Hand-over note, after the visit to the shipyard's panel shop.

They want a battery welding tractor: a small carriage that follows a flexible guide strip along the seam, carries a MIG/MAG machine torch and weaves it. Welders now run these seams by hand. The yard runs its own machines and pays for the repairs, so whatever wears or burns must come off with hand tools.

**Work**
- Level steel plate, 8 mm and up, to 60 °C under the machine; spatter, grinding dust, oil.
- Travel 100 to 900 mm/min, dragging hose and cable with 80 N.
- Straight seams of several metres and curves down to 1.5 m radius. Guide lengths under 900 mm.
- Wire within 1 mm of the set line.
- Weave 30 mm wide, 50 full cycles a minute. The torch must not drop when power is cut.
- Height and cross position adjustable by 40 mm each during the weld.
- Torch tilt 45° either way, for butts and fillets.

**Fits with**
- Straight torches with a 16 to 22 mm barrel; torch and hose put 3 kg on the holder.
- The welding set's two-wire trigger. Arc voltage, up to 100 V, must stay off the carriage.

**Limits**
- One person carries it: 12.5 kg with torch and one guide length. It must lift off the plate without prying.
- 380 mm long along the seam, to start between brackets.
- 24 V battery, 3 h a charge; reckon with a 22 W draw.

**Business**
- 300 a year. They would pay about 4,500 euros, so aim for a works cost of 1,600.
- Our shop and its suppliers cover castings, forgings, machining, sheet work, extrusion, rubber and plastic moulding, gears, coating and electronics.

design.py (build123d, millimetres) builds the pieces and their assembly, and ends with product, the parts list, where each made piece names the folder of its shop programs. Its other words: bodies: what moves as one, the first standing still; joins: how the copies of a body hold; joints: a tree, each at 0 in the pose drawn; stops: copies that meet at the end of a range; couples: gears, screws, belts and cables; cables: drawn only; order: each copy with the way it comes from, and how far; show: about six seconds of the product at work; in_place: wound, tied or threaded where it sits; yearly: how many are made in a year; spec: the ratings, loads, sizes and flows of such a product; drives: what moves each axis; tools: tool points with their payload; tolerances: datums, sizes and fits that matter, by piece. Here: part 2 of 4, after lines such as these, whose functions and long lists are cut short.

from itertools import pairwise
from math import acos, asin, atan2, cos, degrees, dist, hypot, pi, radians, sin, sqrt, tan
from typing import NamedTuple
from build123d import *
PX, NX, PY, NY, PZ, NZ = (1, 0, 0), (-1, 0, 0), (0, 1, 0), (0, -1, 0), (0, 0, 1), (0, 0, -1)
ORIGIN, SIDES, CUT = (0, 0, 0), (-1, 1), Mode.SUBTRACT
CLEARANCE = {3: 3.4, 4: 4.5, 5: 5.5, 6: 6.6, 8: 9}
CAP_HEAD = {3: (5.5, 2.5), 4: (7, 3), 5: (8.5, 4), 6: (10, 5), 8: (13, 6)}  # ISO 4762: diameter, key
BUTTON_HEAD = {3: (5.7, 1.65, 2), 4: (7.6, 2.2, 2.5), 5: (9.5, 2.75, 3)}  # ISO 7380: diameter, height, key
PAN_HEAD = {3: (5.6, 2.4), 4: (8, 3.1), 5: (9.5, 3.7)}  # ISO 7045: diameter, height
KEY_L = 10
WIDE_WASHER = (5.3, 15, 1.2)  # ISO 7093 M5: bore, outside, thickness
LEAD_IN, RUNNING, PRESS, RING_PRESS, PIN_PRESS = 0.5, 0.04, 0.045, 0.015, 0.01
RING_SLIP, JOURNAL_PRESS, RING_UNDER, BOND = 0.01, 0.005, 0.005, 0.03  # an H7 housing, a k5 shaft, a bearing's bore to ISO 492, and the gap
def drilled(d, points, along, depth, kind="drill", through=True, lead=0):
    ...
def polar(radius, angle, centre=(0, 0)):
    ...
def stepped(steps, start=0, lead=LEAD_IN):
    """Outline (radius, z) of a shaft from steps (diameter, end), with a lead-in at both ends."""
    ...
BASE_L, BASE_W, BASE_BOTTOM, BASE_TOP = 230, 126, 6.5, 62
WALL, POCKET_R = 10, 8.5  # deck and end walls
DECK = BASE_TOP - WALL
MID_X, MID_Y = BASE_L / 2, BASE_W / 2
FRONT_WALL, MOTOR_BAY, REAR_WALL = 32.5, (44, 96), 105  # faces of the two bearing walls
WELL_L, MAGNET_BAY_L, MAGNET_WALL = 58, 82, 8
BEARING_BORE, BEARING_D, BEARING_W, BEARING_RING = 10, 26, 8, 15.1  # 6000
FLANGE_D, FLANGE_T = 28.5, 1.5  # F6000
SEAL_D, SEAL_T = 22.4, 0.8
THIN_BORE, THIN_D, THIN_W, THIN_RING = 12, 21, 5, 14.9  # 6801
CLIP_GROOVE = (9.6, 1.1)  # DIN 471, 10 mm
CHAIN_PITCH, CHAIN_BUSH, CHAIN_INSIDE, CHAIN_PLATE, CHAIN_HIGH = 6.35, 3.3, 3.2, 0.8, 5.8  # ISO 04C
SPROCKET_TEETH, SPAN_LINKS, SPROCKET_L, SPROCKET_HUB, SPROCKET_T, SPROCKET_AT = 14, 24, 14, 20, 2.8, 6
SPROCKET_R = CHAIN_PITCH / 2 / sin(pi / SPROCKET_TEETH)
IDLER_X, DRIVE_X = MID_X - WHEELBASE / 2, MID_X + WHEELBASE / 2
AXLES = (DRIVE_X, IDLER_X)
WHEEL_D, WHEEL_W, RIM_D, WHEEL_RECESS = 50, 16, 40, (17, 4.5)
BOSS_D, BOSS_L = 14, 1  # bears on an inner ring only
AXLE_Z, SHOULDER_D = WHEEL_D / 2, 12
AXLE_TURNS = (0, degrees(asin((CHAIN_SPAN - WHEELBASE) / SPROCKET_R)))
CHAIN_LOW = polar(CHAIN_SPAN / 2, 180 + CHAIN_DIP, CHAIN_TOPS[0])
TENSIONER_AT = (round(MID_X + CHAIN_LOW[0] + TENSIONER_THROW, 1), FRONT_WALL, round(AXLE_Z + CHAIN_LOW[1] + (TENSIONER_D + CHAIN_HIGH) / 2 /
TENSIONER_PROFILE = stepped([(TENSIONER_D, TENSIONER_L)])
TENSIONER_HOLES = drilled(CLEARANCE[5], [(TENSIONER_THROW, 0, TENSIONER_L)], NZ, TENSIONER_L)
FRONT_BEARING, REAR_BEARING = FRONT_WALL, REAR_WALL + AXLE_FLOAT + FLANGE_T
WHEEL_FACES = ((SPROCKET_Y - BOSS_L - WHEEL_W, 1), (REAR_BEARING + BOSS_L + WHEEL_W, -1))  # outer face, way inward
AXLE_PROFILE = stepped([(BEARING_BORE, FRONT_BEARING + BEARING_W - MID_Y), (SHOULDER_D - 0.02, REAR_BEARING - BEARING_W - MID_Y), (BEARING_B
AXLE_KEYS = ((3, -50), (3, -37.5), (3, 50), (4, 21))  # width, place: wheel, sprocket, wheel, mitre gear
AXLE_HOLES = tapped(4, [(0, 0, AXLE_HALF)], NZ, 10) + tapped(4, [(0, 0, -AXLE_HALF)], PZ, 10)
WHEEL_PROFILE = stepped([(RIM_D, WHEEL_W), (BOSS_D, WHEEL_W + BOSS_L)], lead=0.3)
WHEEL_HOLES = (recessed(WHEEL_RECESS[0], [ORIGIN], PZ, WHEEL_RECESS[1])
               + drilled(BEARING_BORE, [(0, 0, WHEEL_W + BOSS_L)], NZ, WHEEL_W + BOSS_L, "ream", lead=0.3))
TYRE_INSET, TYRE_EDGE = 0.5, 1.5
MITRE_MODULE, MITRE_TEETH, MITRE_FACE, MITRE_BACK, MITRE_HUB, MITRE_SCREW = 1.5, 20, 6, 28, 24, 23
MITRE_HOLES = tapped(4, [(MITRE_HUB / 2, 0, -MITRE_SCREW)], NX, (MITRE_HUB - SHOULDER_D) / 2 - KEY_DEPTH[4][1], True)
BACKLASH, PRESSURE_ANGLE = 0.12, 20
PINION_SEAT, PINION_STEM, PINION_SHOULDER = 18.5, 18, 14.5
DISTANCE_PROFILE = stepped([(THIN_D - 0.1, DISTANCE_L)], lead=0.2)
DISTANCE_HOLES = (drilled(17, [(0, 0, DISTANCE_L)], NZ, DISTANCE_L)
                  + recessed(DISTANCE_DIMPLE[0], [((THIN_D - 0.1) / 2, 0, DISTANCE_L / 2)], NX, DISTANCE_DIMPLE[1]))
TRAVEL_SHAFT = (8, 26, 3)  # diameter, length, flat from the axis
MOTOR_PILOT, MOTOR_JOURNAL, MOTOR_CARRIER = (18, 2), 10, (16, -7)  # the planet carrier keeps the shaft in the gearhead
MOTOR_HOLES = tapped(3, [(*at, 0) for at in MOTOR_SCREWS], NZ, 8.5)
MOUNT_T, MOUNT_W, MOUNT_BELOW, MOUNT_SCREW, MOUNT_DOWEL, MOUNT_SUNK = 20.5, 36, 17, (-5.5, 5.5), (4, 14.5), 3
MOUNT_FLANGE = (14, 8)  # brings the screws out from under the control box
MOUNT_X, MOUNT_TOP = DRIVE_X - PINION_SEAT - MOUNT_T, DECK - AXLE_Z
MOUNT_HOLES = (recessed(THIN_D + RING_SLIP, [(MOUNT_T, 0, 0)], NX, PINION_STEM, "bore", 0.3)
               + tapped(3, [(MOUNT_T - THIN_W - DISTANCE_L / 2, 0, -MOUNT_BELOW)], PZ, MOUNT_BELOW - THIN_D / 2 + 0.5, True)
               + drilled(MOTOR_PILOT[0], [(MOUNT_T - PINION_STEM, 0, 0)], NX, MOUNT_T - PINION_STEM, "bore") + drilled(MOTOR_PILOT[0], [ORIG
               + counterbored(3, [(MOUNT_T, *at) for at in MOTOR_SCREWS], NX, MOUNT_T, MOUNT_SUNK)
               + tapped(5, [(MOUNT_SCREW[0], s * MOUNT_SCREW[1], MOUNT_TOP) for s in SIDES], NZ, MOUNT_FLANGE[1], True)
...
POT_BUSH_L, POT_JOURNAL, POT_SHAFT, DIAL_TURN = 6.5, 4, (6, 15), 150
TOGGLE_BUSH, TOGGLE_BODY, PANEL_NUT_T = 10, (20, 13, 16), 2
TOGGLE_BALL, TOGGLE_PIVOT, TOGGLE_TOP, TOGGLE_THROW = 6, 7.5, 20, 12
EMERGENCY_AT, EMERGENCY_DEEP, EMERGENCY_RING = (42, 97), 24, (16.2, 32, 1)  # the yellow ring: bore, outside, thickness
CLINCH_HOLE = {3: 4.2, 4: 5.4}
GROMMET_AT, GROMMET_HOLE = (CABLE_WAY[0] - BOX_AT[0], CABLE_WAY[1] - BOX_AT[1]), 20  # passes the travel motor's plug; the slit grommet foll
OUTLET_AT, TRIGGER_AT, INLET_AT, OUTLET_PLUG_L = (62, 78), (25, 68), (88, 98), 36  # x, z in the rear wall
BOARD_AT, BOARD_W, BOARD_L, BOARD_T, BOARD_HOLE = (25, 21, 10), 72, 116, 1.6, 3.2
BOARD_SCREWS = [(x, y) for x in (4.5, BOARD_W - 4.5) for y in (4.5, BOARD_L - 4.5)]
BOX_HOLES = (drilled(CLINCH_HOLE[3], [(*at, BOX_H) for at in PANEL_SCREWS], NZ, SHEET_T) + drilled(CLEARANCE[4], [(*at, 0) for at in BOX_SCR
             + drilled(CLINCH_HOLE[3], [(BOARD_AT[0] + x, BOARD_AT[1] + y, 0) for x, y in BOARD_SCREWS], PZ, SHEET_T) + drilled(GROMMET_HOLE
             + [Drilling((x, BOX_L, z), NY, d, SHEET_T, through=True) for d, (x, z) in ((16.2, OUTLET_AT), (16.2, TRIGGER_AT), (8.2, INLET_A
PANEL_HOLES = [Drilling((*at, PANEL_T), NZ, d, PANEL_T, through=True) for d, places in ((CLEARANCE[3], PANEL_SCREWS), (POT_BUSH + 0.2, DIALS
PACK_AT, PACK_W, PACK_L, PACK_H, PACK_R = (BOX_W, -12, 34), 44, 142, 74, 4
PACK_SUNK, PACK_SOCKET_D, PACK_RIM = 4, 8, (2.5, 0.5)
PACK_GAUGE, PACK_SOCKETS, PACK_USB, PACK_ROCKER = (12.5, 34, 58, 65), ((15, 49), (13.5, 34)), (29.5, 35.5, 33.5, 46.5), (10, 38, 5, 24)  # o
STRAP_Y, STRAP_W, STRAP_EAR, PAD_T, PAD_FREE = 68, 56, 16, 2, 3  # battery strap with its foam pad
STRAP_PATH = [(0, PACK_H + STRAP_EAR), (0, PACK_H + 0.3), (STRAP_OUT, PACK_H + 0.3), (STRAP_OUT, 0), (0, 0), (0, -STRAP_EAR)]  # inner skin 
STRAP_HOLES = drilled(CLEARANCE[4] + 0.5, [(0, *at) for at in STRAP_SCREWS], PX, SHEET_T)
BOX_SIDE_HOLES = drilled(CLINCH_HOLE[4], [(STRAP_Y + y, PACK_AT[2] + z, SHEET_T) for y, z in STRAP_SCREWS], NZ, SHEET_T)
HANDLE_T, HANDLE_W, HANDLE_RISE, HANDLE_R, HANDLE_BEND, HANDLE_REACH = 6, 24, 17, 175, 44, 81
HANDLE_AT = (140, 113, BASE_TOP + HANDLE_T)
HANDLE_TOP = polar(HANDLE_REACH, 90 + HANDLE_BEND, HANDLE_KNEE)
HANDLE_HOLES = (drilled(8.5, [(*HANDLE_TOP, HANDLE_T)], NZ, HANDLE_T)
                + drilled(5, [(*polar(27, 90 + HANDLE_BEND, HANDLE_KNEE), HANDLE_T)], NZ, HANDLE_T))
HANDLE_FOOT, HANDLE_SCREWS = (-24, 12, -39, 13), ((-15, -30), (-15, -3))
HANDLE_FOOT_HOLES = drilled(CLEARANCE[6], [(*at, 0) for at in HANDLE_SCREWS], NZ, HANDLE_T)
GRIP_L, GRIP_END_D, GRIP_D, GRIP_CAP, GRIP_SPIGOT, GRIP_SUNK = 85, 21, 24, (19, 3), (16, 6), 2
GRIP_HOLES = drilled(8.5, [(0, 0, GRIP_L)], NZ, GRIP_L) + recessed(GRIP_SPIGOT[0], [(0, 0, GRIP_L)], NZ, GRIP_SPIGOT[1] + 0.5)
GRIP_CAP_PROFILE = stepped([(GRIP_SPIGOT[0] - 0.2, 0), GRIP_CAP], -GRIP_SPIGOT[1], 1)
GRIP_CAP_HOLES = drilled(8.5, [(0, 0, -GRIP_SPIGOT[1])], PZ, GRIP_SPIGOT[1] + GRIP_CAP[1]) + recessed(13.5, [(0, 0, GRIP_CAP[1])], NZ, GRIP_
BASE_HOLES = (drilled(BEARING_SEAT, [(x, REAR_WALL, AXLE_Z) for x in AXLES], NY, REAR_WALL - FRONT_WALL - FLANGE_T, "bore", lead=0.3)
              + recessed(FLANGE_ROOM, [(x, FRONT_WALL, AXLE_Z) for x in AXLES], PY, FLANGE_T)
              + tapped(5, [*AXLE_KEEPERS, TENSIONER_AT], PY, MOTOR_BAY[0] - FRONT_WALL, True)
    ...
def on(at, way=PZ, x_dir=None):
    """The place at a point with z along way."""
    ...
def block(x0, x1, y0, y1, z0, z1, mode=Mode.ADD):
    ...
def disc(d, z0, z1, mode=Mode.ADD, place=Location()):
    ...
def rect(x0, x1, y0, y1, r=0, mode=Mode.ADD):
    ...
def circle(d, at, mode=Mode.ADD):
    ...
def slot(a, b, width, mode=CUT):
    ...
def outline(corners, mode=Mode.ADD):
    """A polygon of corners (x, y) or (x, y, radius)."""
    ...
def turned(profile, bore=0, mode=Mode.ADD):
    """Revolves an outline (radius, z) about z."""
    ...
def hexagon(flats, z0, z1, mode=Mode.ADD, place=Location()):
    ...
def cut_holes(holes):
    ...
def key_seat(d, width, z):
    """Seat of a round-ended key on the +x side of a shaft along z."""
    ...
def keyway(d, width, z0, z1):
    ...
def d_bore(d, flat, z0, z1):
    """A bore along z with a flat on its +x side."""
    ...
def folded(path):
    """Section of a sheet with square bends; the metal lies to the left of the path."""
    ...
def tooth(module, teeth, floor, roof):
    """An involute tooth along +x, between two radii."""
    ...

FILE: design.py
def make_turned(profile, holes=()):
    with BuildPart() as piece:
        turned(profile)
        cut_holes(holes)
    return piece.part


# ================================================================ base and travel drive
def make_base(holes=BASE_HOLES):
    with BuildPart() as base:
        with BuildSketch(Plane.XY.offset(BASE_BOTTOM)):
            rect(0, BASE_L, 0, BASE_W, 1)
        extrude(amount=BASE_TOP - BASE_BOTTOM)
        with BuildSketch(Plane.XY.offset(BASE_BOTTOM)):  # chain well, motor bay, magnet bay and rear wheel wells
            rect(WALL, BASE_L - WALL, -WALL, FRONT_WALL, POCKET_R)
            rect(WALL, BASE_L - WALL, *MOTOR_BAY, POCKET_R)
            rect(MID_X - MAGNET_BAY_L / 2, MID_X + MAGNET_BAY_L / 2, MID_Y, BASE_W - MAGNET_WALL, POCKET_R)
            for x in (WALL, BASE_L - WALL - WELL_L):
                rect(x, x + WELL_L, REAR_WALL, BASE_W + WALL, POCKET_R)
        extrude(amount=DECK - BASE_BOTTOM, mode=CUT)
        play = degrees((STOP_GROOVE[0] - 4) / 2 / STOP_R)
        with BuildSketch(Plane.XZ.offset(-BASE_W)):  # stop groove of the magnet lever
            with BuildLine(mode=Mode.PRIVATE):
                track = CenterArc((MID_X, MAGNET_Z), STOP_R, 180 - LEVER_THROW + play, LEVER_THROW - 2 * play)
            SlotArc(track, STOP_GROOVE[0])
        extrude(amount=STOP_GROOVE[1], dir=NY, mode=CUT)
        cut_holes(holes)
    return base.part


def make_shield():
    with BuildPart() as shield:
        with BuildSketch():
            outline([(0, SHIELD_BOTTOM, SHIELD_R), (BASE_L, SHIELD_BOTTOM, SHIELD_R), (BASE_L, SHIELD_TOP, SHIELD_R / 2), (0, SHIELD_TOP, SHIELD_R / 2)])
            for x in SHIELD_SCREWS:
                circle(KEYHOLE_D, (x, KEYHOLE_Z), CUT)
                slot((x, KEYHOLE_Z), (x, SHIELD_TOP), SLOT_W)  # open behind the washer: the shield slides off its loosened screws
        extrude(amount=SHIELD_T)
    return shield.part


def make_bottom_cover():
    with BuildPart() as cover:
        with BuildSketch():
            rect(COVER_INSET, BASE_L - COVER_INSET, COVER_FRONT, REAR_WALL, 3)
            rect(WALL + WELL_L, BASE_L - WALL - WELL_L, COVER_INSET, BASE_W, 3)
            with Locations((MID_X, MAGNET_Y)):
                RectangleRounded(2 * (SHOE_OUT + COVER_GAP), SHOE_L + 2 * COVER_GAP, 0.5, mode=CUT)
            for at in COVER_SCREWS:
                circle(CLEARANCE[3], at, CUT)
        extrude(amount=COVER_T)
    return cover.part


def make_axle(holes=AXLE_HOLES):
    with BuildPart() as axle:
        turned(AXLE_PROFILE)
        for width, z in AXLE_KEYS:
            key_seat(SHOULDER_D if width == 4 else BEARING_BORE, width, z)
        cut_holes(holes)
    return axle.part


def make_wheel_hub():
    with BuildPart() as hub:
        turned(WHEEL_PROFILE)
        cut_holes(WHEEL_HOLES)
        keyway(BEARING_BORE, 3, 0, WHEEL_W + BOSS_L)
    return hub.part


def make_tyre():
    with BuildPart() as tyre:
        turned([(WHEEL_D / 2, TYRE_INSET, TYRE_EDGE), (WHEEL_D / 2, WHEEL_W - TYRE_INSET, TYRE_EDGE)], RIM_D)
    return tyre.part


def make_motor_mount(holes=MOUNT_HOLES):
    with BuildPart() as mount:
        with BuildSketch(Plane.YZ):
            outline([(-MOUNT_W / 2, -MOUNT_BELOW, 4), (MOUNT_W / 2, -MOUNT_BELOW, 4), (MOUNT_W / 2, MOUNT_TOP), (-MOUNT_W / 2, MOUNT_TOP)])
        extrude(amount=MOUNT_T)
        block(-MOUNT_FLANGE[0], 0, -MOUNT_W / 2, MOUNT_W / 2, MOUNT_TOP - MOUNT_FLANGE[1], MOUNT_TOP)
        cut_holes(holes)
    return mount.part


def make_distance_ring():
    return make_turned(DISTANCE_PROFILE, DISTANCE_HOLES)


def make_chain_tensioner():
    return make_turned(TENSIONER_PROFILE, TENSIONER_HOLES)


def make_pole_shoe(holes=SHOE_HOLES):
    with BuildPart() as shoe:
        with BuildSketch(Plane.XZ):
            rect(SHOE_IN, SHOE_OUT, AIR_GAP - MAGNET_Z, DECK - MAGNET_Z, 1)
            Circle(ROTOR_D / 2 + 0.4, mode=CUT)
        extrude(amount=SHOE_L / 2, both=True)
        cut_holes(holes)
    return shoe.part


def make_pole_filler():
    with BuildPart() as filler:
        with BuildSketch():
            RectangleRounded(2 * SHOE_IN - FILLER_PLAY, SHOE_L - FILLER_PLAY, 0.3)
        extrude(amount=FILLER_T / 2, both=True)
    return filler.part


def make_magnet_bridge(holes=BRIDGE_HOLES):
    with BuildPart() as bridge:
        with BuildSketch():
            rect(-SHOE_OUT, SHOE_OUT, *BRIDGE_SPAN, 3)
        extrude(amount=BRIDGE_T)
        cut_holes(holes)
    return bridge.part


def make_magnet_rod(holes=ROD_HOLES):
    with BuildPart() as rod:
        turned(ROD_PROFILE)
        for x in (ROD_FLATS / 2, -ROD_FLATS / 2 - ROD_D):
            block(x, x + ROD_D, -ROD_D, ROD_D, LEVER_Y - MAGNET_Y, ROD_END, CUT)
        block(ROD_FLATS / 2, ROD_D, -ROD_D, ROD_D, -ROTOR_L / 2, ROTOR_L / 2, CUT)
        cut_holes(holes)
    return rod.part


def make_magnet_lever(holes=LEVER_HOLES):
    taper = degrees(acos((LEVER_ROOT - LEVER_END) / LEVER_L))
    with BuildPart() as lever:
        with BuildSketch():
            with BuildLine():
                root = CenterArc((0, 0), LEVER_ROOT, taper, 360 - 2 * taper)
                end = CenterArc((LEVER_L, 0), LEVER_END, -taper, 2 * taper)
                Line(root @ 1, end @ 0)
                Line(end @ 1, root @ 0)
            make_face()
        extrude(amount=LEVER_T)
        with BuildSketch():  # two flats drive the rod
            Circle(ROD_D / 2 + 0.1)
            Rectangle(ROD_FLATS + 0.1, 2 * ROD_D, rotation=PAST_CENTRE, mode=Mode.INTERSECT)
        extrude(amount=LEVER_T, mode=CUT)
        cut_holes(holes)
    return lever.part


# ================================================================ guidance
def make_guide_arm():
    with BuildPart() as arm:
        with BuildSketch():
            outline([(0, -ARM_H / 2, 3), (ARM_L, -ARM_H / 2, 3), (ARM_L, LEG_TOP, 3), (ARM_L - LEG_W, LEG_TOP, 3), (ARM_L - LEG_W, ARM_H / 2, LEG_R), (0, ARM_H / 2, 3)])
            slot((ARM_SLOT[0], 0), (ARM_SLOT[1], 0), SLOT_W)
            slot((LEG_AT, LEG_SLOT[0]), (LEG_AT, LEG_SLOT[1]), SLOT_W)
        extrude(amount=PLATE_T)
    return arm.part


def make_follower(holes=FOLLOWER_HOLES):
    with BuildPart() as follower:
        with BuildSketch():
            outline(FOLLOWER_OUTLINE)
            circle(7, polar(3, -45, FOLLOWER_NOTCH), CUT)  # relief for the corner of the arm's leg
        extrude(amount=FOLLOWER_H / 2, both=True)
        size = follower.part.bounding_box()
        block(size.min.X, size.max.X, FOLLOWER_STEP, size.max.Y, size.min.Z, FOLLOWER_UNDER, CUT)
        cut_holes(holes)
    return follower.part


def make_yoke(corners, holes):
    with BuildPart() as yoke:
        with BuildSketch():
            outline(corners)
        extrude(amount=YOKE_T)
        cut_holes(holes)
    return yoke.part


def make_near_yoke(holes=NEAR_YOKE_HOLES):
    return make_yoke(NEAR_YOKE, holes)


def make_far_yoke(holes=FAR_YOKE_HOLES):
    return make_yoke(FAR_YOKE, holes)


def make_roller_pin():
    return make_turned(ROLLER_PIN_PROFILE)


def make_guide_roller():
    return make_turned(ROLLER_PROFILE, ROLLER_HOLES)


def make_guide_strip(holes=STRIP_HOLES):
    half = [(SOLE_GROOVE[0] / 2, SOLE_GROOVE[1]), (SOLE_GROOVE[0] / 2, 0), (STRIP_W / 2, 0), (STRIP_W / 2, STRIP_H - STRIP_EDGE), (STRIP_W / 2 - STRIP_EDGE, STRIP_H)]
    with BuildPart() as strip:
        with BuildSketch(Plane.YZ):
            outline([*half, *[(-y, z) for y, z in half[::-1]]])
        extrude(amount=STRIP_L)
        cut_holes(holes)
    return strip.part


# ================================================================ slides
def make_slide_foot(holes=FOOT_HOLES):
    with BuildPart() as foot:
        with BuildSketch():
            outline([*[(x, -y, r) for x, y, r in FOOT_HALF], *FOOT_HALF[::-1]])
        extrude(amount=-PLATE_T)
        cut_holes(holes)
    return foot.part


def make_housing(length, holes):
    half = [(SLIDE_BACK, SLIDE_W / 2, SLIDE_R), (SLIDE_FACE, SLIDE_W / 2, SLIDE_R), (SLIDE_FACE, CHANNEL_W / 2, CHANNEL_R), (CHANNEL_FLOOR, CHANNEL_W / 2, CHANNEL_R)]
    with BuildPart() as housing:
        with BuildSketch():
            outline([*[(x, -y, r) for x, y, r in half], *half[::-1]])
        extrude(amount=length)
        cut_holes(holes)
    return housing.part


def make_height_housing(holes=HEIGHT_HOLES):
    return make_housing(HEIGHT_L, holes)


def make_cross_housing(holes=CROSS_HOLES):
    return make_housing(CROSS_L, holes)


def make_slide_cap(holes=CAP_HOLES):
    with BuildPart() as cap:
        with BuildSketch():
            rect(SLIDE_BACK, SLIDE_FACE, -SLIDE_W / 2, SLIDE_W / 2, CAP_R)
        extrude(amount=CAP_T)
        cut_holes(holes)
    return cap.part


def make_end_plate(holes=END_HOLES):
    with BuildPart() as plate:
        with BuildSketch():
            rect(SLIDE_BACK, SLIDE_FACE, -SLIDE_W / 2, SLIDE_W / 2, END_R)
        extrude(amount=-END_T)
        cut_holes(holes)
    return plate.part


def make_nut_block(holes=BLOCK_HOLES):
    with BuildPart() as cross:
        block(-BLOCK_T, 0, -BLOCK_HALF, BLOCK_HALF, BLOCK_LOW, BLOCK_LOW + HEIGHT_L - STROKE)
        block(0, BLOCK_T, BLOCK_FRONT, BLOCK_FRONT + CROSS_L - STROKE, -BLOCK_HALF, BLOCK_HALF)
        cut_holes(holes)
    return cross.part


def make_lead_nut():
    return make_turned(NUT_PROFILE, NUT_HOLES)


def make_lead_screw():
    with BuildPart() as screw:
        turned(LEAD_PROFILE)
        block(JOURNAL_FLAT, JOURNAL_D, -JOURNAL_D, JOURNAL_D, KNOB_Z + KNOB_SCREW_Z - 2.5, KNOB_Z + KNOB_SCREW_Z + 2.5, CUT)  # flat for the knob's set screw
    return screw.part


def make_height_bar():
    return make_turned(HEIGHT_BAR_PROFILE)


def make_cross_bar():
    return make_turned(CROSS_BAR_PROFILE)


# ================================================================ oscillator
def make_oscillator_bracket(holes=BRACKET_HOLES):
    with BuildPart() as bracket:
        with BuildSketch():
            rect(*BRACKET_SPAN, 3)
            for start, side in BRACKET_SLOTS:
                z = CROSS_AT[2] - SWING_AT[2] + side * BRACKET_SLOT_AT
                slot((start, z), (BRACKET_SLOT[1], z), SLOT_W)
        extrude(amount=PLATE_T)
        cut_holes(holes)
    return bracket.part


def make_gearbox(holes=GEARBOX_HOLES):
    with BuildPart() as case:
        with BuildSketch(Plane.XZ.offset(-GEAR_BACK)):
            outline([(0, GEAR_BOTTOM, GEAR_EDGE), (GEAR_W, GEAR_BOTTOM, GEAR_EDGE), (GEAR_W, GEAR_TOP), (0, GEAR_TOP)])
        extrude(amount=GEAR_BACK - GEAR_FRONT)
        with BuildSketch(Plane.XZ.offset(-ROOM_BACK)):
            rect(BEARING_W, GEAR_W - BEARING_W, -ROOM_HALF, ROOM_HALF, ROOM_R)
        extrude(amount=ROOM_BACK - GEAR_FRONT, mode=CUT)
        with BuildSketch(Plane.YZ) as side:
            rect(*SIDE_RECESSES[0])
            Circle(SIDE_BOSS / 2, mode=CUT)
            fillet(side.vertices().sort_by_distance(ORIGIN)[:2], 2.5)
            rect(*SIDE_RECESSES[1])
        extrude(amount=SIDE_DEPTH, mode=CUT)
        cut_holes(holes)
    return case.part


def make_gearbox_lid(holes=LID_HOLES):
    with BuildPart() as lid:
        with BuildSketch():
            rect(0, GEAR_W, GEAR_FRONT - FACE_T, GEAR_BACK, GEAR_EDGE)
        extrude(amount=LID_T)
        cut_holes(holes)
    return lid.part


def make_gearbox_cover(holes=FACE_HOLES):
    with BuildPart() as cover:
        with BuildSketch(Plane.XZ):
            rect(0, GEAR_W, GEAR_BOTTOM, GEAR_TOP - 0.3, GEAR_EDGE)
        extrude(amount=FACE_T)
        with BuildSketch(Plane.XZ):  # spigot in the wheel's room
            rect(BEARING_W + 0.1, GEAR_W - BEARING_W - 0.1, 0.1 - ROOM_HALF, ROOM_HALF - 0.1, ROOM_R)
        extrude(amount=-FACE_SPIGOT)
        cut_holes(holes)
    return cover.part


def make_motor_spacer(holes=SPACER_HOLES):
    return make_turned(SPACER_PROFILE, holes)


def make_worm():
    root, over = WORM_D / 2 - 1.25 * WORM_MODULE, WORM_TIP / 2 + 0.2
    mouth = WORM_GAP / 2 + (over - root) * tan(radians(PRESSURE_ANGLE))
    with BuildPart() as groove:
        with BuildSketch(Plane.XZ):
            outline([(root, -WORM_GAP / 2), (over, -mouth), (over, mouth), (root, WORM_GAP / 2)])
        sweep(path=Edge.make_helix(WORM_LEAD, WORM_LEAD, WORM_D / 2), is_frenet=True)
    with BuildPart() as worm:
        turned(WORM_PROFILE)
        for turn in range(-3, 4):
            add(Pos(0, 0, (turn - 0.5) * WORM_LEAD) * groove.part, mode=CUT)
        cut_holes(WORM_HOLES)
        d_bore(SWING_SHAFT[0] + RUNNING, SWING_SHAFT[2] + RUNNING / 2, WORM_TOP - WORM_SOCKET, WORM_TOP)
    return worm.part


def make_swing_shaft(holes=SHAFT_HOLES):
    with BuildPart() as shaft:
        turned(SHAFT_PROFILE)
        key_seat(SHOULDER_D, 4, SHAFT_KEY_AT)
        cut_holes(holes)
    return shaft.part


# ================================================================ torch holder
def make_swing_hub(holes=HUB_HOLES, slit=HUB_SLIT):
    with BuildPart() as hub:
        with BuildSketch(Plane.YZ) as side:
            Circle(HUB_R)
            rect(0, HUB_R, 0, HUB_R)
            rect(HUB_LUG[0], HUB_R, HUB_LUG[1], 0)
            fillet(side.vertices().sort_by_distance((HUB_LUG[0], -HUB_R, 0))[0], 4.5)
        extrude(amount=HUB_W)
        if slit:
            block(0, HUB_W, -slit / 2, slit / 2, HUB_LUG[1], 0, CUT)
        cut_holes(holes)
    return hub.part


def make_torch_bracket():
    left, right, low, high = HUB_MID - HOLDER_LEG / 2, HUB_MID + HOLDER_LEG / 2, HOLDER_END[1] - HOLDER_R, HOLDER_END[1] + HOLDER_R
    with BuildPart() as bracket:
        with BuildSketch():
            outline([(left, low, 4), (HOLDER_END[0], low), (HOLDER_END[0], high), (right, high, 3), (right, HOLDER_TOP, 4), (left, HOLDER_TOP, 4)])
            circle(2 * HOLDER_R, HOLDER_END)
            slot((HUB_MID, HOLDER_SLOT[0]), (HUB_MID, HOLDER_SLOT[1]), SLOT_W)
            for at in JAW_SCREWS:
                circle(BUSH_D, at, CUT)
        extrude(amount=PLATE_T)
    return bracket.part


def make_insulator(holes=INSULATOR_HOLES):
    with BuildPart() as plate:
        with BuildSketch():
            rect(*INSULATOR_SPAN, 3)
        extrude(amount=INSULATOR_T)
        cut_holes(holes)
    return plate.part


def make_insulating_bush():
    return make_turned(BUSH_PROFILE, BUSH_HOLES)

def make_fixed_jaw(holes=FIXED_JAW_HOLES):
    mouth, cheek = (VEE_DEPTH - FIXED_FACE) * VEE_SLOPE, HINGE_AT[0] + KNUCKLE_R - 0.5
    with BuildPart() as jaw:
        with BuildSketch():
            outline([(JAW_LEFT, JAW_BACK), (JAW_LEFT, FIXED_CHEEK), (HINGE_AT[0], FIXED_CHEEK), (-mouth, FIXED_FACE, VEE_R), (0, VEE_DEPTH, VEE_R),
                     (mouth, FIXED_FACE), (JAW_RIGHT, FIXED_FACE), (JAW_RIGHT, JAW_BACK)])
        extrude(amount=JAW_H / 2, both=True)
        with BuildSketch():  # middle knuckle
            outline([(JAW_LEFT, FIXED_CHEEK), (JAW_LEFT, LOOSE_FRONT + 0.5, 1), (cheek, LOOSE_FRONT + 0.5, 3), (cheek, HINGE_AT[1], 3),
                     (HINGE_AT[0], FIXED_CHEEK, VEE_R), (-mouth, FIXED_FACE)])
        extrude(amount=KNUCKLE_H / 2, both=True)
        cut_holes(holes)
    return jaw.part


def make_hinged_jaw(holes=LOOSE_JAW_HOLES):
    with BuildPart() as jaw:
        with BuildSketch():
            outline([(JAW_LEFT, LOOSE_BACK, KNUCKLE_R), (JAW_LEFT, LOOSE_FRONT, 1), (0, LOOSE_FRONT), (9, LOOSE_TAIL, VEE_R), (JAW_RIGHT, LOOSE_TAIL),
                     (JAW_RIGHT, LOOSE_BACK), (LOOSE_MOUTH[1], LOOSE_BACK), (*PAD_ENDS[1], VEE_R), (*PAD_ENDS[0], PAD_R), (LOOSE_MOUTH[0], LOOSE_BACK)])
        extrude(amount=JAW_H / 2, both=True)
        with BuildSketch(Plane.XZ):  # fork for the knuckle, and an open slot for the stud
            rect(JAW_LEFT - KNUCKLE_R, FORK_END, -KNUCKLE_H / 2 - 0.15, KNUCKLE_H / 2 + 0.15, 3)
            slot((STUD_SLOT + CLEARANCE[8] / 2, 0), (JAW_RIGHT + 1, 0), CLEARANCE[8], Mode.ADD)
        extrude(amount=-LOOSE_FRONT, mode=CUT)
        cut_holes(holes)
    return jaw.part


def make_clamp_wheel():
    return make_turned(HANDWHEEL_PROFILE, HANDWHEEL_HOLES)  # the rim is knurled


# ================================================================ control box and handle
def make_box_shell():
    with BuildPart() as shell:
        with BuildSketch(Plane.YZ.offset(SHEET_T)):
            folded(BOX_PATH)
        extrude(amount=BOX_W - 2 * SHEET_T)
        cut_holes(BOX_HOLES)
    return shell.part


def make_box_side(holes=()):
    with BuildPart() as side:
        with BuildSketch():
            rect(0, BOX_L, 0, BOX_H, SHEET_R + SHEET_T)
        extrude(amount=SHEET_T)
        cut_holes(holes)
    return side.part


def make_box_end():
    return make_box_side(BOX_SIDE_HOLES)


def make_panel():
    with BuildPart() as panel:
        with BuildSketch():
            rect(0.3, BOX_W - 0.3, 1, BOX_L - 1, 2)
            with Locations(WINDOWS):
                RectangleRounded(*WINDOW, 0.5, mode=CUT)
        extrude(amount=PANEL_T)
        cut_holes(PANEL_HOLES)
    return panel.part


def make_main_board():
    with BuildPart() as board:
        with BuildSketch():
            rect(0, BOARD_W, 0, BOARD_L)
            for at in BOARD_SCREWS:
                circle(BOARD_HOLE, at, CUT)
        extrude(amount=BOARD_T)
    return board.part


def make_pack_strap():
    with BuildPart() as strap:
        with BuildSketch(Plane.XZ):
            folded(STRAP_PATH)
        extrude(amount=-STRAP_W)
        cut_holes(STRAP_HOLES)
    return strap.part


def make_strap_pad():
    with BuildPart() as pad:  # the strap squeezes it by a third
        with BuildSketch():
            rect(2, STRAP_W - 2, 2 * PACK_R, PACK_H - 2 * PACK_R, 3)
        extrude(amount=PAD_FREE)
    return pad.part


def make_handle_bracket(holes=HANDLE_HOLES):
    with BuildPart() as bracket:
        with BuildSketch():
            with BuildLine():
                tips = [polar(s * HANDLE_W / 2, HANDLE_BEND, HANDLE_TOP) for s in SIDES]
                for s, tip in zip(SIDES, tips):
                    bow = CenterArc((-HANDLE_R, HANDLE_RISE), HANDLE_R + s * HANDLE_W / 2, 0, HANDLE_BEND)
                    Line((s * HANDLE_W / 2, 0), bow @ 0)
                    Line(bow @ 1, tip)
                ThreePointArc(tips[0], polar(HANDLE_W / 2, 90 + HANDLE_BEND, HANDLE_TOP), tips[1])
                Line((-HANDLE_W / 2, 0), (HANDLE_W / 2, 0))
            make_face()
        extrude(amount=HANDLE_T, dir=PZ)
        cut_holes(holes)
    return bracket.part


def make_handle_foot():
    with BuildPart() as foot:
        with BuildSketch():
            rect(*HANDLE_FOOT, 3)
        extrude(amount=-HANDLE_T)
        cut_holes(HANDLE_FOOT_HOLES)
    return foot.part


def make_grip():
    with BuildPart() as grip:
        with BuildSketch(Plane.XZ):
            with BuildLine():
                belly = ThreePointArc((GRIP_END_D / 2, 0), (GRIP_D / 2, GRIP_L / 2), (GRIP_END_D / 2, GRIP_L))
                Polyline(belly @ 1, (0, GRIP_L), (0, 0), belly @ 0)
            make_face()
        revolve(axis=Axis.Z)
        cut_holes(GRIP_HOLES)
    return grip.part


def make_grip_cap():
    return make_turned(GRIP_CAP_PROFILE, GRIP_CAP_HOLES)


# ================================================================ standard parts
def shank(m, length):
    return [(0.39 * m, -length), (m / 2, 0.11 * m - length)]


def make_cap_screw(m, length):
    head, key = CAP_HEAD[m]
    with BuildPart() as screw:
        turned([*shank(m, length), (m / 2, 0), (head / 2, 0), (head / 2, 0.9 * m), (0.45 * head, m)])
        hexagon(key, 0.45 * m, m, CUT)
    return screw.part


def make_button_screw(m, length):
    head, high, key = BUTTON_HEAD[m]
    with BuildPart() as screw:
        turned([*shank(m, length), (m / 2, 0), (head / 2, 0), (head / 2, 0.4 * high, 0.5 * high), (0.22 * head, high)])
        hexagon(key, 0.4 * high, high, CUT)
    return screw.part


def cross_recess(across, width, z0, z1):
    with BuildSketch(Plane.XY.offset(z0)) as cross:
        for turn in (0, 90):
            Rectangle(across, width, rotation=turn)
    extrude(cross.sketch, z1 - z0, mode=CUT)


def make_pan_screw(m, length):
    head, high = PAN_HEAD[m]
    with BuildPart() as screw:
        turned([*shank(m, length), (m / 2, 0), (head / 2, 0), (head / 2, high, 0.55 * high)])
        cross_recess(0.52 * head, 0.2 * m, 0.4 * high, high)
    return screw.part


def make_chipboard_screw(d, length):
    with BuildPart() as screw:
        turned([(0.1, -length), (d / 2, 1.2 * d - length), (d / 2, -d / 2), (d, 0)])
        cross_recess(d, 0.2 * d, -0.4 * d, 0)
    return screw.part


def make_countersunk_screw(m, length):
    with BuildPart() as screw:
        turned([*shank(m, length), (m / 2, -0.62 * m), (1.12 * m, 0)])
        hexagon(BUTTON_HEAD[m][2], -0.44 * m, 0, CUT)
    return screw.part


def make_set_screw(m, length):
    with BuildPart() as screw:
        turned([*shank(m, length), (m / 2, 0)])
        hexagon(m / 2, -m / 2, 0, CUT)
    return screw.part


def make_ring(bore, outside, thickness):
    with BuildPart() as ring:
        turned([(outside / 2, 0), (outside / 2, thickness)], bore)
    return ring.part


def make_nut(m, flats, high):
    with BuildPart() as nut:
        hexagon(flats, 0, high)
        turned([(0.49 * flats, 0), (0.6 * flats, 0.2 * high), (0.6 * flats, 0.8 * high), (0.49 * flats, high)], m, Mode.INTERSECT)
    return nut.part


def make_dome_nut():
    with BuildPart() as nut:  # DIN 1587 M8
        add(make_nut(8, 13, 6.4))
        turned([(6.15, 6.4), (6.15, 16, 6)])
        disc(8, 0, 9.6, CUT)
    return nut.part


def make_clinch_nut(m, body, high):
    with BuildPart() as nut:
        turned([(CLINCH_HOLE[m] / 2, -0.9), (CLINCH_HOLE[m] / 2, 0), (body / 2, 0), (body / 2, high)], m)
    return nut.part


def make_dowel(d, length):
    return make_turned(stepped([(d, length)], lead=d / 10))


def make_key(width):
    with BuildPart() as key:
        with BuildSketch(Plane.YZ):
            SlotOverall(KEY_L, width, rotation=90)
        extrude(amount=width)
    return key.part


def make_circlip():
    with BuildPart() as clip:
        turned([(6.8, 0), (6.8, 1)], CLIP_GROOVE[0])
        block(0, BEARING_BORE, -1, 1, 0, 1, CUT)
    return clip.part


def make_flanged_ring():
    with BuildPart() as ring:
        turned([(FLANGE_D / 2, 0), (FLANGE_D / 2, FLANGE_T), (BEARING_D / 2, FLANGE_T), (BEARING_D / 2, BEARING_W, 0.3)], BEARING_RING)
    return ring.part


def make_sealed_ring():
    with BuildPart() as ring:
        turned(stepped([(BEARING_D, BEARING_W)], lead=0.3), BEARING_RING)
        disc(SEAL_D, 0, SEAL_T + 0.3, CUT)
    return ring.part


def make_outer_ring(d, width, bore):
    with BuildPart() as ring:
        turned(stepped([(d, width)], lead=0.3), bore)
    return ring.part


def make_eye_bolt():
    with BuildPart() as bolt:  # DIN 580 M6
        turned([*shank(6, 11), (3, 0), (8.5, 0), (7, 6)])
        with Locations(on((0, 0, 15), PY)):
            Torus(11, 3)
    return bolt.part


def make_ball_knob():
    with BuildPart() as knob:
        turned([*shank(5, LEVER_T), (2.5, 0), (5, 0), (5, 4)])
        with Locations((0, 0, 11)):
            Sphere(10)
    return knob.part


def make_handle_lever():
    with BuildPart() as lever:
        turned([(6.5, 0), (7.5, 24, 2)])
        with BuildSketch(Plane.XY.offset(14)):
            slot((0, 0), (40, 0), 10, Mode.ADD)
        extrude(amount=8)
        disc(6, 0, 10, CUT)
    return lever.part


def make_strip_magnet():
    with BuildPart() as magnet:
        Box(*SOLE_SIZE, align=(Align.CENTER, Align.CENTER, Align.MIN))
        cut_holes(drilled(CLEARANCE[3], [(s * SOLE_SCREW, 0, 0) for s in SIDES], PZ, SOLE_SIZE[2], lead=3 - CLEARANCE[3] / 2 + SOLE_SUNK))
    return magnet.part


def make_holding_magnet():
    with BuildPart() as rotor:
        disc(ROTOR_D, -ROTOR_L / 2, ROTOR_L / 2)
        d_bore(ROD_D, (ROD_FLATS + RUNNING) / 2, -ROTOR_L / 2, ROTOR_L / 2)
    return rotor.part


# ================================================================ bought units
def make_gearmotor(steps, shaft):
    """The case, behind its face at z = 0."""
    with BuildPart() as case:
        turned([(r, -z) for r, z in stepped(steps)])
        disc(MOTOR_PILOT[0] - RUNNING, 0, MOTOR_PILOT[1])
        disc(shaft[0] + RUNNING, -MOTOR_JOURNAL, MOTOR_PILOT[1], CUT)
        disc(MOTOR_CARRIER[0] + 1, -MOTOR_JOURNAL, MOTOR_CARRIER[1] + RUNNING, CUT)
        cut_holes(MOTOR_HOLES)
    return case.part


def make_swing_motor():
    with BuildPart() as motor:
        add(make_gearmotor(SWING_MOTOR, SWING_SHAFT))
        disc(GEARHEAD_SCREW[0], 0, 2 * GEARHEAD_SCREW[1], CUT, GEARHEAD_SEAT)
    return motor.part


def make_gearhead_screw():
    d, high, _ = GEARHEAD_SCREW
    with BuildPart() as head:
        turned([(d / 2, 0), (d / 2, high, 0.5)])
        cross_recess(d / 2, d / 10, high / 3, high)
    return head.part


def make_motor_socket():
    with BuildPart() as socket:
        block(*HOOD_SOCKET, SWING_MOTOR[2][1] - HOOD_FROM - HOOD_CABLE_Z, HOOD_PLUG_T / 2 + 1)
        for y, width in HOOD_PLUGS:
            add(Pos(0, y) * make_flat_plug(width - PRESS), mode=CUT)
    return socket.part


def make_flat_plug(width):
    with BuildPart() as housing:
        block(*HOOD_PLUG_SPAN, -width / 2, width / 2, -HOOD_PLUG_T / 2, HOOD_PLUG_T / 2)
        block(*HOOD_PLUG_SPAN, -1, 1, 0, HOOD_PLUG_T / 2 + 0.5)  # key
    return housing.part


def make_motor_shaft(d, length, flat):
    with BuildPart() as shaft:
        turned(stepped([MOTOR_CARRIER, (d, length)], -MOTOR_JOURNAL))
        block(flat, d, -d, d, 2 * MOTOR_PILOT[1], length, CUT)
    return shaft.part


def make_mitre_gear(hub, turn=0):
    """The apex of its pitch cone is the origin."""
    cone = MITRE_MODULE * MITRE_TEETH / 2 / cos(pi / 4)
    inner, root = 1 - MITRE_FACE / cone, cone - 1.25 * MITRE_MODULE
    back = Plane(origin=(0, 0, -cone / cos(pi / 4)), x_dir=(1, 0, 1), z_dir=(-1, 0, 1))
    heel, under = (back.from_local_coords((r, 0)) for r in (root, root - 2))
    flanks = [Plane(back.origin * f, back.x_dir, back.z_dir) * tooth(MITRE_MODULE * f, 2 * cone / MITRE_MODULE, (root - 0.5) * f, (cone + MITRE_MODULE) * f) for f in (0.99, inner + 0.01)]
    with BuildPart() as gear:
        turned([*hub, (hub[-1][0], under.Z), (under.X, under.Z), (heel.X, heel.Z), (heel.X * inner, heel.Z * inner)])
        with PolarLocations(0, MITRE_TEETH, turn):
            add(Solid.make_loft(flanks, ruled=True))
    return gear.part


def make_axle_gear():
    with BuildPart() as gear:
        add(make_mitre_gear([(MITRE_HUB / 2, -MITRE_BACK)]))
        disc(SHOULDER_D, -MITRE_BACK, 0, CUT)
        keyway(SHOULDER_D, 4, -MITRE_BACK, 0)
        cut_holes(MITRE_HOLES)
    return gear.part


def make_pinion():
    stem = stepped([(THIN_BORE + JOURNAL_PRESS, -PINION_SEAT), (PINION_SHOULDER, 0)], -PINION_SEAT - PINION_STEM)[:4]
    with BuildPart() as gear:
        add(make_mitre_gear(stem, 180 / MITRE_TEETH))
        d_bore(TRAVEL_SHAFT[0], TRAVEL_SHAFT[2], stem[0][1], 0)  # F7, a sliding fit
        disc(TRAVEL_SHAFT[0] + 1, stem[0][1], stem[0][1] + 2, CUT)
    return gear.part


def tooth_space(z):
    """Section of a space of the worm wheel at z from its middle: what the worm's thread sweeps out as both turn."""
    pitch_r, rise, slope = WORM_MODULE * WHEEL_TEETH / 2, WORM_LEAD / 2 / pi, tan(radians(PRESSURE_ANGLE))
    root, tip = (WORM_AT[1] - sqrt((WORM_TIP / 2 + room) ** 2 - z ** 2) for room in (WORM_MODULE / 4, 0))

    def flank(x, side):
        out = WORM_AT[1] - x
        r = hypot(out, z)
        y = side * ((WORM_LEAD + WORM_BACKLASH) / 4 - (r - WORM_D / 2) * slope) + rise * atan2(z, out)
        touch = (pitch_r - x) / (side * slope * out / r + rise * z / r ** 2)
        return Vector(x, touch, z).rotate(Axis.Z, degrees((y - touch) / pitch_r))

    flanks = [[flank(tip + (pitch_r + 1.3 * WORM_MODULE - tip) * k / 4, side) for k in range(5)] for side in SIDES]
    floor = [flanks[0][0], *[Vector(root, points[0].Y, z) for points in flanks], flanks[1][0]]
    return Wire([*[Edge.make_line(a, b) for a, b in pairwise(floor)], Edge.make_spline(flanks[1], parameters=list(range(5))),
                 Edge.make_line(flanks[1][-1], flanks[0][-1]), Edge.make_spline(flanks[0][::-1], parameters=list(range(5)))])


def make_worm_wheel():
    space = Solid.make_loft([tooth_space(k * (WHEEL_FACE + 0.4) / 4) for k in range(-2, 3)])
    with BuildPart() as wheel:
        disc(WHEEL_TIP, -WHEEL_FACE / 2, WHEEL_FACE / 2)
        Torus(WORM_AT[1], WHEEL_THROAT, mode=CUT)
        with PolarLocations(0, WHEEL_TEETH):
            add(space, mode=CUT)
        disc(WHEEL_HUB, -WHEEL_FACE / 2 - WHEEL_HUB_L, 0)
        disc(SHOULDER_D, -WHEEL_FACE - WHEEL_HUB_L, WHEEL_FACE, CUT)
        keyway(SHOULDER_D, 4, -WHEEL_FACE - WHEEL_HUB_L, WHEEL_FACE)
        cut_holes(WORM_WHEEL_HOLES)
    return wheel.part


def make_sprocket():
    seat = CHAIN_BUSH / 2 + 0.03
    with BuildPart() as sprocket:
        with BuildSketch(Plane.XY.offset(SPROCKET_AT)):
            Circle(SPROCKET_R + 1.5)
            with PolarLocations(SPROCKET_R, SPROCKET_TEETH):
                Circle(seat, mode=CUT)
                Polygon(polar(seat, -115), (3, -3.4), (3, 3.4), polar(seat, 115), align=None, mode=CUT)
        extrude(amount=SPROCKET_T / 2, both=True)
        turned(stepped([(SPROCKET_HUB, SPROCKET_L - BOSS_L), (BOSS_D, SPROCKET_L)], lead=0.3))
        disc(BEARING_BORE, 0, SPROCKET_L, CUT)
        keyway(BEARING_BORE, 3, 0, SPROCKET_L)
    return sprocket.part


def make_chain():
    def run(a, b, count):
        return [(a[0] + (b[0] - a[0]) * k / count, a[1] + (b[1] - a[1]) * k / count) for k in range(1, count)]

    drive, second = ([polar(SPROCKET_R, s * 90 - turn + k * 360 / SPROCKET_TEETH, (x - MID_X, 0)) for k in range(SPROCKET_TEETH // 2 + 1)]
                     for s, x, turn in zip(SIDES, AXLES, AXLE_TURNS))
    pins = [*drive, *run(drive[-1], CHAIN_LOW, SPAN_LINKS // 2), CHAIN_LOW, *run(CHAIN_LOW, second[0], SPAN_LINKS // 2), *second, *run(second[-1], drive[0], SPAN_LINKS)]
    links = list(pairwise([*pins, pins[0]]))
    with BuildPart() as chain:
        with BuildSketch():
            with Locations(pins):
                Circle(CHAIN_BUSH / 2)
        extrude(amount=CHAIN_INSIDE / 2 + 2.5 * CHAIN_PLATE, both=True)
        for layer in (0, 1):  # inner and outer links
            middle = CHAIN_INSIDE / 2 + CHAIN_PLATE / 2 + layer * (CHAIN_PLATE + 0.1)
            with BuildSketch(*[Plane.XY.offset(s * middle) for s in SIDES]):
                with Locations([on((Vector(a) + Vector(b)) / 2, PZ, Vector(b) - Vector(a)) for a, b in links[layer::2]]):
                    SlotCenterToCenter(CHAIN_PITCH, CHAIN_HIGH)
            extrude(amount=CHAIN_PLATE / 2, both=True)
    return chain.part


def make_star_knob():
    with BuildPart() as knob:
        with BuildSketch(Plane.XY.offset(KNOB_NECK)) as star:
            Circle(KNOB_D / 2 - KNOB_LOBE)
            with PolarLocations(KNOB_D / 2 - KNOB_LOBE, 5, KNOB_LOBE_TURN):
                Circle(KNOB_LOBE)
            fillet([v for v in star.vertices() if hypot(v.X, v.Y) < KNOB_D / 2 - 1], 3)
        extrude(amount=KNOB_H - KNOB_NECK)
        fillet(knob.edges().filter_by(Plane.XY), 1.5)
        disc(KNOB_HUB, 0, KNOB_NECK)
        disc(JOURNAL_D, 0, KNOB_BORE, CUT)
        disc(KNOB_PLUG[0], KNOB_H - KNOB_PLUG[1], KNOB_H, CUT)
        cut_holes(KNOB_HOLES)
    return knob.part


def make_motor_cap():
    inside = SWING_MOTOR[1][0]
    with BuildPart() as cap:
        turned([(HOOD_D / 2, 0), (HOOD_D / 2, HOOD_L, HOOD_R)])
        disc(inside, 0, HOOD_L - (HOOD_D - inside) / 2, CUT)
        disc(HOOD_PIP[0], HOOD_L, HOOD_L + HOOD_PIP[1])
        for d, (y, _) in zip((CABLE_D, LEAD_WIRE), HOOD_PLUGS):
            disc(d, 0, HOOD_D, CUT, on((0, y, HOOD_CABLE_Z), PX))
        block(0, HOOD_D, HOOD_PLUGS[0][0], HOOD_PLUGS[1][0], HOOD_CABLE_Z - 0.15, HOOD_CABLE_Z + 0.15, CUT)  # this slit opens to pass the plugs
    return cap.part


def make_hose_clamp():
    outside = HOOD_D / 2 + BAND_T
    screw = on((0, outside + 4, BAND_W / 2), NX)
    with BuildPart() as clamp:
        turned([(outside, 0), (outside, BAND_W)])
        block(-8, 8, outside - 2, outside + 4, 1, BAND_W - 1)
        disc(9, -9, 9, place=screw)
        disc(5, 9, 13, place=screw)
        hexagon(7, 13, 18, place=screw)
        block(-18, -16.5, outside, outside + 8, BAND_W / 2 - 0.5, BAND_W / 2 + 0.5, CUT)
        disc(HOOD_D, 0, BAND_W, CUT)
        with Locations((0, 0, BAND_W / 2)), PolarLocations(outside, 24, 150, 192):
            Box(3, 1.1, 6.5, mode=CUT)
    return clamp.part


def make_cable_clip():
    loop = on((0, CLIP_RISE, CABLE_D / 2 + CLIP_T), PX)
    with BuildPart() as clip:
        block(-CLIP_W / 2, CLIP_W / 2, -CLIP_W / 2, CLIP_RISE, 0, 2 * CLIP_T)
        disc(CABLE_D + 1.9 * CLIP_T, -CLIP_W / 2, CLIP_W / 2, place=loop)
        disc(CABLE_D, -CLIP_W, CLIP_W, CUT, loop)
        disc(CLEARANCE[6], 0, 2 * CLIP_T, CUT)
    return clip.part


def make_tube(profile, bore):
    with BuildPart() as tube:
        turned(profile, bore)
    return tube.part


def make_torch_body():
    d, z, turn = TORCH_PORT
    with BuildPart() as body:
        turned(TORCH_PROFILE, TORCH_BORE)
        disc(d, TORCH_CORE / 2, BARREL_D, CUT, Rot(0, 0, turn) * on((0, 0, z), PX))
    return body.part


def make_nozzle():
    r, low, high = NOZZLE_GRIP
    with BuildPart() as nozzle:
        turned(NOZZLE_PROFILE, 2 * TORCH_PROFILE[0][0])
        with BuildSketch(Plane.XY.offset(low)), PolarLocations(r, 48):
            Rectangle(0.4, 0.4, rotation=45)
        extrude(amount=high - low + 1, mode=CUT)
    return nozzle.part


def make_contact_tip():
    with BuildPart() as tip:
        turned(TIP_PROFILE, WIRE_D)
        disc(GAS_BORE, GAS_Z - GAS_HOLE, TIP_PROFILE[-1][1], CUT)
        for way in (PX, PY):
            disc(GAS_HOLE, -TORCH_BORE, TORCH_BORE, CUT, on((0, 0, GAS_Z), way))
    return tip.part


def make_torch_ring():
    with BuildPart() as ring:
        Torus(5.35, 0.75)
    return ring.part


def make_potentiometer():
    with BuildPart() as pot:
        turned(stepped([(POT_BODY[0], 0), (POT_BUSH, POT_BUSH_L)], -POT_BODY[1]))
        disc(POT_JOURNAL + RUNNING, 0, POT_BUSH_L, CUT)
    return pot.part


def make_dial_shaft():
    return make_turned(stepped([(POT_JOURNAL, POT_BUSH_L), POT_SHAFT]))


def make_dial():
    with BuildPart() as dial:
        turned(stepped([(DIAL_D, DIAL_H)], lead=0.8))
        disc(13, 0, 4, CUT)
        with BuildSketch(), PolarLocations(DIAL_D / 2 + 0.7, 12):  # flutes
            Circle(1)
        extrude(amount=DIAL_H - 3, mode=CUT)
        disc(POT_SHAFT[0], 0, POT_SHAFT[1] - PANEL_T - DIAL_LIFT, CUT)
        block(-DIAL_D, DIAL_D / 3, -0.4, 0.4, DIAL_H - 0.4, DIAL_H, CUT)  # pointer
    return dial.part


def make_toggle():
    wide, deep, high = TOGGLE_BODY
    with BuildPart() as switch:
        block(-wide / 2, wide / 2, -deep / 2, deep / 2, -high, 0)
        turned([(TOGGLE_BUSH / 2, 0), (TOGGLE_BUSH / 2, 9, 0.8)])
        disc(TOGGLE_BALL + RUNNING, TOGGLE_PIVOT - (TOGGLE_BALL + RUNNING) / 2, TOGGLE_TOP, CUT)
        block(-TOGGLE_BUSH, TOGGLE_BUSH, -1.6, 1.6, TOGGLE_PIVOT - 1, TOGGLE_TOP, CUT)  # slot for the lever
    return switch.part


def make_toggle_lever():
    with BuildPart() as lever:
        turned([(1.4, TOGGLE_PIVOT), (2, 13), (2, TOGGLE_TOP, 1.5)])
        with Locations((0, 0, TOGGLE_PIVOT)):
            Sphere(TOGGLE_BALL / 2)
    return lever.part


def make_toggle_cap():
    with BuildPart() as cap:
        turned([(3, 10), (3, 12), (4.8, 12.5), (4.8, 22, 2)])
        disc(4, 10, TOGGLE_TOP, CUT)
    return cap.part


def make_emergency_button():
    seat = PANEL_T + EMERGENCY_RING[2]
    return make_turned([(8, -EMERGENCY_DEEP), (8, seat), (11, seat), (11, seat + 3), (7, seat + 3), (7, seat + 9), (14.5, seat + 10), (14.5, seat + 19, 3)])


def make_display():
    with BuildPart() as display:
        Box(WINDOW[0] - 0.4, WINDOW[1] - 0.4, PANEL_T, align=(Align.CENTER, Align.CENTER, Align.MIN))
        block(*DISPLAY_BODY, -DISPLAY_DEEP, 0)
    return display.part


def make_round_socket(pins):
    with BuildPart() as socket:  # GX16
        turned([(8, -9), (8, 0), (9.5, 0), (9.5, 2), (8, 2), (8, 8)])
        disc(12.5, 1, 8, CUT)
        for at in pins:
            disc(1.5, 1, 7, place=Pos(at))
    return socket.part


def make_round_plug(pins):
    with BuildPart() as housing:  # GX16, with its coupling ring and cable clamp
        turned([(9.2, 3), (9.2, 12), (7.5, 12), (7.5, 26), (5.5, 29), (5.5, OUTLET_PLUG_L)])
        disc(16, 3, 8, CUT)
        disc(12.3, 2, 8)
        for at in pins:
            disc(1.5, 2, 8, CUT, Pos(at))
    return housing.part


def make_inlet():
    with BuildPart() as jack:
        turned([(3.25, -13), (3.25, -8), (4, -8), (4, 0), (5, 0), (5, 2)])
        disc(5.5, -7.5, 2, CUT)
    return jack.part


def make_pack_plug():
    return make_turned([(2.75, -7), (2.75, 2), (4.5, 2), (4.5, 14), (3, PLUG_L)])


def make_grommet():
    lip, neck = GROMMET_HOLE / 2 + 2, GROMMET_HOLE / 2
    return make_tube([(lip, -1.5, 1), (lip, 0), (neck, 0), (neck, SHEET_T), (lip, SHEET_T), (lip, SHEET_T + 1.5, 1)], TRAVEL_LEAD + 0.5)


def make_battery():
    x0, x1, z0, z1 = PACK_ROCKER
    with BuildPart() as pack:
        with BuildSketch(Plane.XZ):
            rect(0, PACK_W, 0, PACK_H, PACK_R)
        extrude(amount=-PACK_L)
        fillet(pack.edges().filter_by(Plane.XZ), 1.5)
        with BuildSketch(Plane.XZ):  # the face lies inside a rim
            rect(PACK_RIM[0], PACK_W - PACK_RIM[0], PACK_RIM[0], PACK_H - PACK_RIM[0], PACK_R - PACK_RIM[0])
        extrude(amount=-PACK_RIM[1], mode=CUT)
        with BuildSketch(Plane.XZ):
            rect(*PACK_GAUGE, 2)
            rect(*PACK_USB)
            rect(*PACK_ROCKER, 1)
            for at in PACK_SOCKETS:
                circle(PACK_SOCKET_D, at)
        extrude(amount=-PACK_SUNK, mode=CUT)
        for x, z in PACK_SOCKETS:
            disc(2.1, 1, PACK_SUNK, place=on((x, 0, z), PY))
        with BuildSketch(Plane.XY.offset(z0 + 3)):  # rocker
            outline([(x0 + 3, PACK_SUNK), (x0 + 3, 1), ((x0 + x1) / 2, 1), (x1 - 5, -1.5), (x1 - 4, PACK_SUNK)])
        extrude(amount=z1 - z0 - 6)
    return pack.part


def make_pack_gauge():
    x0, x1, z0, z1 = PACK_GAUGE
    with BuildPart() as gauge:
        with BuildSketch(Plane.XZ):
            rect(*PACK_GAUGE, 2)
        extrude(amount=-PACK_SUNK)
        with BuildSketch(Plane.XZ), Locations(((x0 + x1) / 2, (z0 + z1) / 2)), GridLocations(4.8, 0, 4, 1):
            Rectangle(3.4, 4.6)
        extrude(amount=-0.5, mode=CUT)
    return gauge.part


def make_pack_usb():
    x0, x1, z0, z1 = PACK_USB
    with BuildPart() as socket:  # USB-A
        block(x0, x1, -0.3, PACK_SUNK, z0, z1)
        block(x0 + 0.45, x1 - 0.45, -0.3, PACK_SUNK - 0.5, z0 + 0.4, z1 - 0.4, CUT)
        block(x0 + 1, x0 + 2.8, 0.3, PACK_SUNK, z0 + 1, z1 - 1)
    return socket.part


# ================================================================ places
HEIGHT, CROSS = Pos(HEIGHT_AT), on(CROSS_AT, PY, NX)
CAPS = (HEIGHT * Pos(0, 0, HEIGHT_L), CROSS * Pos(0, 0, CROSS_L))
LEADS = [cap * Rot(0, 0, turn) for cap, turn in zip(CAPS, (HEIGHT_KNOB_TURN, CROSS_KNOB_TURN))]
SWING, TORCH, BOX, HANDLE = Pos(SWING_AT), Pos(TORCH_AT), Pos(BOX_AT), Pos(HANDLE_AT)
SHAFT = SWING * on(ORIGIN, PX, NY)
FLAG = SHAFT * on((*FLAG_AT, SENSOR_X), FLAG_WAY, PZ)
WORM = SWING * Pos(WORM_AT) * Rot(0, 0, -90)
HOOD = SWING * Pos(*WORM_AT, MOTOR_Z + HOOD_FROM)
HOOD_MOUTH = HOOD * Rot(0, 0, HOOD_CABLE_TURN) * Pos(0, 0, HOOD_CABLE_Z)
SWING_FACE, GEARHEAD_SEAT = WORM * on((0, 0, MOTOR_Z), NZ), on((0, SWING_MOTOR[0][0] / 2 - GEARHEAD_SCREW[1], -GEARHEAD_SCREW[2]), PY)
MAGNET = Pos(MID_X, MAGNET_Y, MAGNET_Z)
ROTOR = MAGNET * on(ORIGIN, PY) * Rot(0, 0, -PAST_CENTRE)
LEVER = on((MID_X, LEVER_Y + LEVER_T, MAGNET_Z), NY, NX)
AXLE_PLACES = [on((x, MID_Y, AXLE_Z), PY, NZ) * Rot(0, 0, turn) for x, turn in zip(AXLES, AXLE_TURNS)]
WHEELS = [axle * on((0, 0, y - MID_Y), (0, 0, way)) for axle in AXLE_PLACES for y, way in WHEEL_FACES]
TENSIONER = on(TENSIONER_AT, NY)
AXLE_BEARINGS = [on((x, y, AXLE_Z), way) for x in AXLES for y, way in ((FRONT_BEARING, PY), (REAR_BEARING, NY))]
TRAVEL = on((MOUNT_X, MID_Y, AXLE_Z), PX, NZ)
PINION, CROWN = on((DRIVE_X, MID_Y, AXLE_Z), PX, NZ), on((DRIVE_X, MID_Y, AXLE_Z), NY, NZ)
PINION_BEARINGS = [PINION * Pos(0, 0, -PINION_SEAT - end) for end in (THIN_W, PINION_STEM)]
FOLLOWERS = [Pos(x, y + LEG_AT, FOLLOWER_Z) for x, y in ARMS]
YOKES = [f * Pos(0, 0, FOLLOWER_UNDER - YOKE_T) for f in FOLLOWERS]

ROLLERS = [yoke * Pos(at) for yoke, pair in zip(YOKES, YOKE_ROLLERS) for at in pair]
ARM_SEATS = [on((x, y, ARM_Z), way) for x, way in ((-PLATE_T, NX), (BASE_L + PLATE_T, PX)) for y in ARM_SCREWS]
FOLLOWER_SEATS = [f * on((PLATE_T, 0, 0), PX) for f in FOLLOWERS]
BRACKET_SEATS = [CROSS * on((SLIDE_BACK - PLATE_T, s * BRACKET_SLOT_AT, z), NX) for z in BRACKET_SCREWS for s in SIDES]
TIE_SEATS = [SWING * on((0, *at), NX) for at in TIE_SCREWS]
HOLDER_SEATS = [TORCH * on((HUB_MID, HUB_R + PLATE_T, z), PY) for z in HUB_SCREWS]
BUSH_SEATS = [TORCH * on((x, HUB_R + PLATE_T, z), PY) for x, z in JAW_SCREWS]
CLAMP_SEATS = [seat * Pos(0, 0, BUSH_HEAD[1]) for seat in BUSH_SEATS]  # a washer brings each screw's load onto the rim of its bush
KEEPER_SEATS = [*[SWING * on((GEAR_W, *at), PX) for at in KEEPER_SCREWS], *[SWING * on((0, *at), NX) for at in RING_KEEPERS]]
END_SEATS = [*[wheel * on((0, 0, WHEEL_RECESS[1]), NZ) for wheel in WHEELS], LEVER * on(ORIGIN, NZ)]
SHIELD_SEATS = [on((x, -SHIELD_T, SHIELD_SCREW_Z), NY) for x in SHIELD_SCREWS]
OVER_WASHER = Pos(0, 0, WIDE_WASHER[2])
STRIP = Pos(STRIP_AT)
GRIP = HANDLE * on((0, *HANDLE_TOP), NX)
CLIP = SWING * on((GEAR_W + PLATE_T, *CLIP_SCREW), PX)
PANEL, BOARD, PACK = BOX * Pos(0, 0, BOX_H), BOX * Pos(BOARD_AT), BOX * Pos(PACK_AT)
STRAP = BOX * Pos(BOX_W, STRAP_Y, PACK_AT[2])
OUTLET, TRIGGER, INLET = (BOX * on((x, BOX_L, z), PY) for x, z in (OUTLET_AT, TRIGGER_AT, INLET_AT))
INSIDE_WALL = on((0, 0, -SHEET_T), NZ)

if __name__ == "__main__":
    wide_washer, circlip, display = make_ring(*WIDE_WASHER), make_circlip(), make_display()
    cap_m4x16, cap_m5x12, cap_m5x16, cap_m5x25, cap_m6x16 = (make_cap_screw(*size) for size in ((4, 16), (5, 12), (5, 16), (5, 25), (6, 16)))
    button_m3x6, button_m4x10, set_m4x4 = make_button_screw(3, 6), make_button_screw(4, 10), make_set_screw(4, 4)
    flanged_ring, inner_ring = make_flanged_ring(), make_ring(BEARING_BORE, BEARING_RING, BEARING_W)
    thin_ring, thin_inner = make_outer_ring(THIN_D, THIN_W, THIN_RING), make_ring(THIN_BORE - RING_UNDER, THIN_RING, THIN_W)
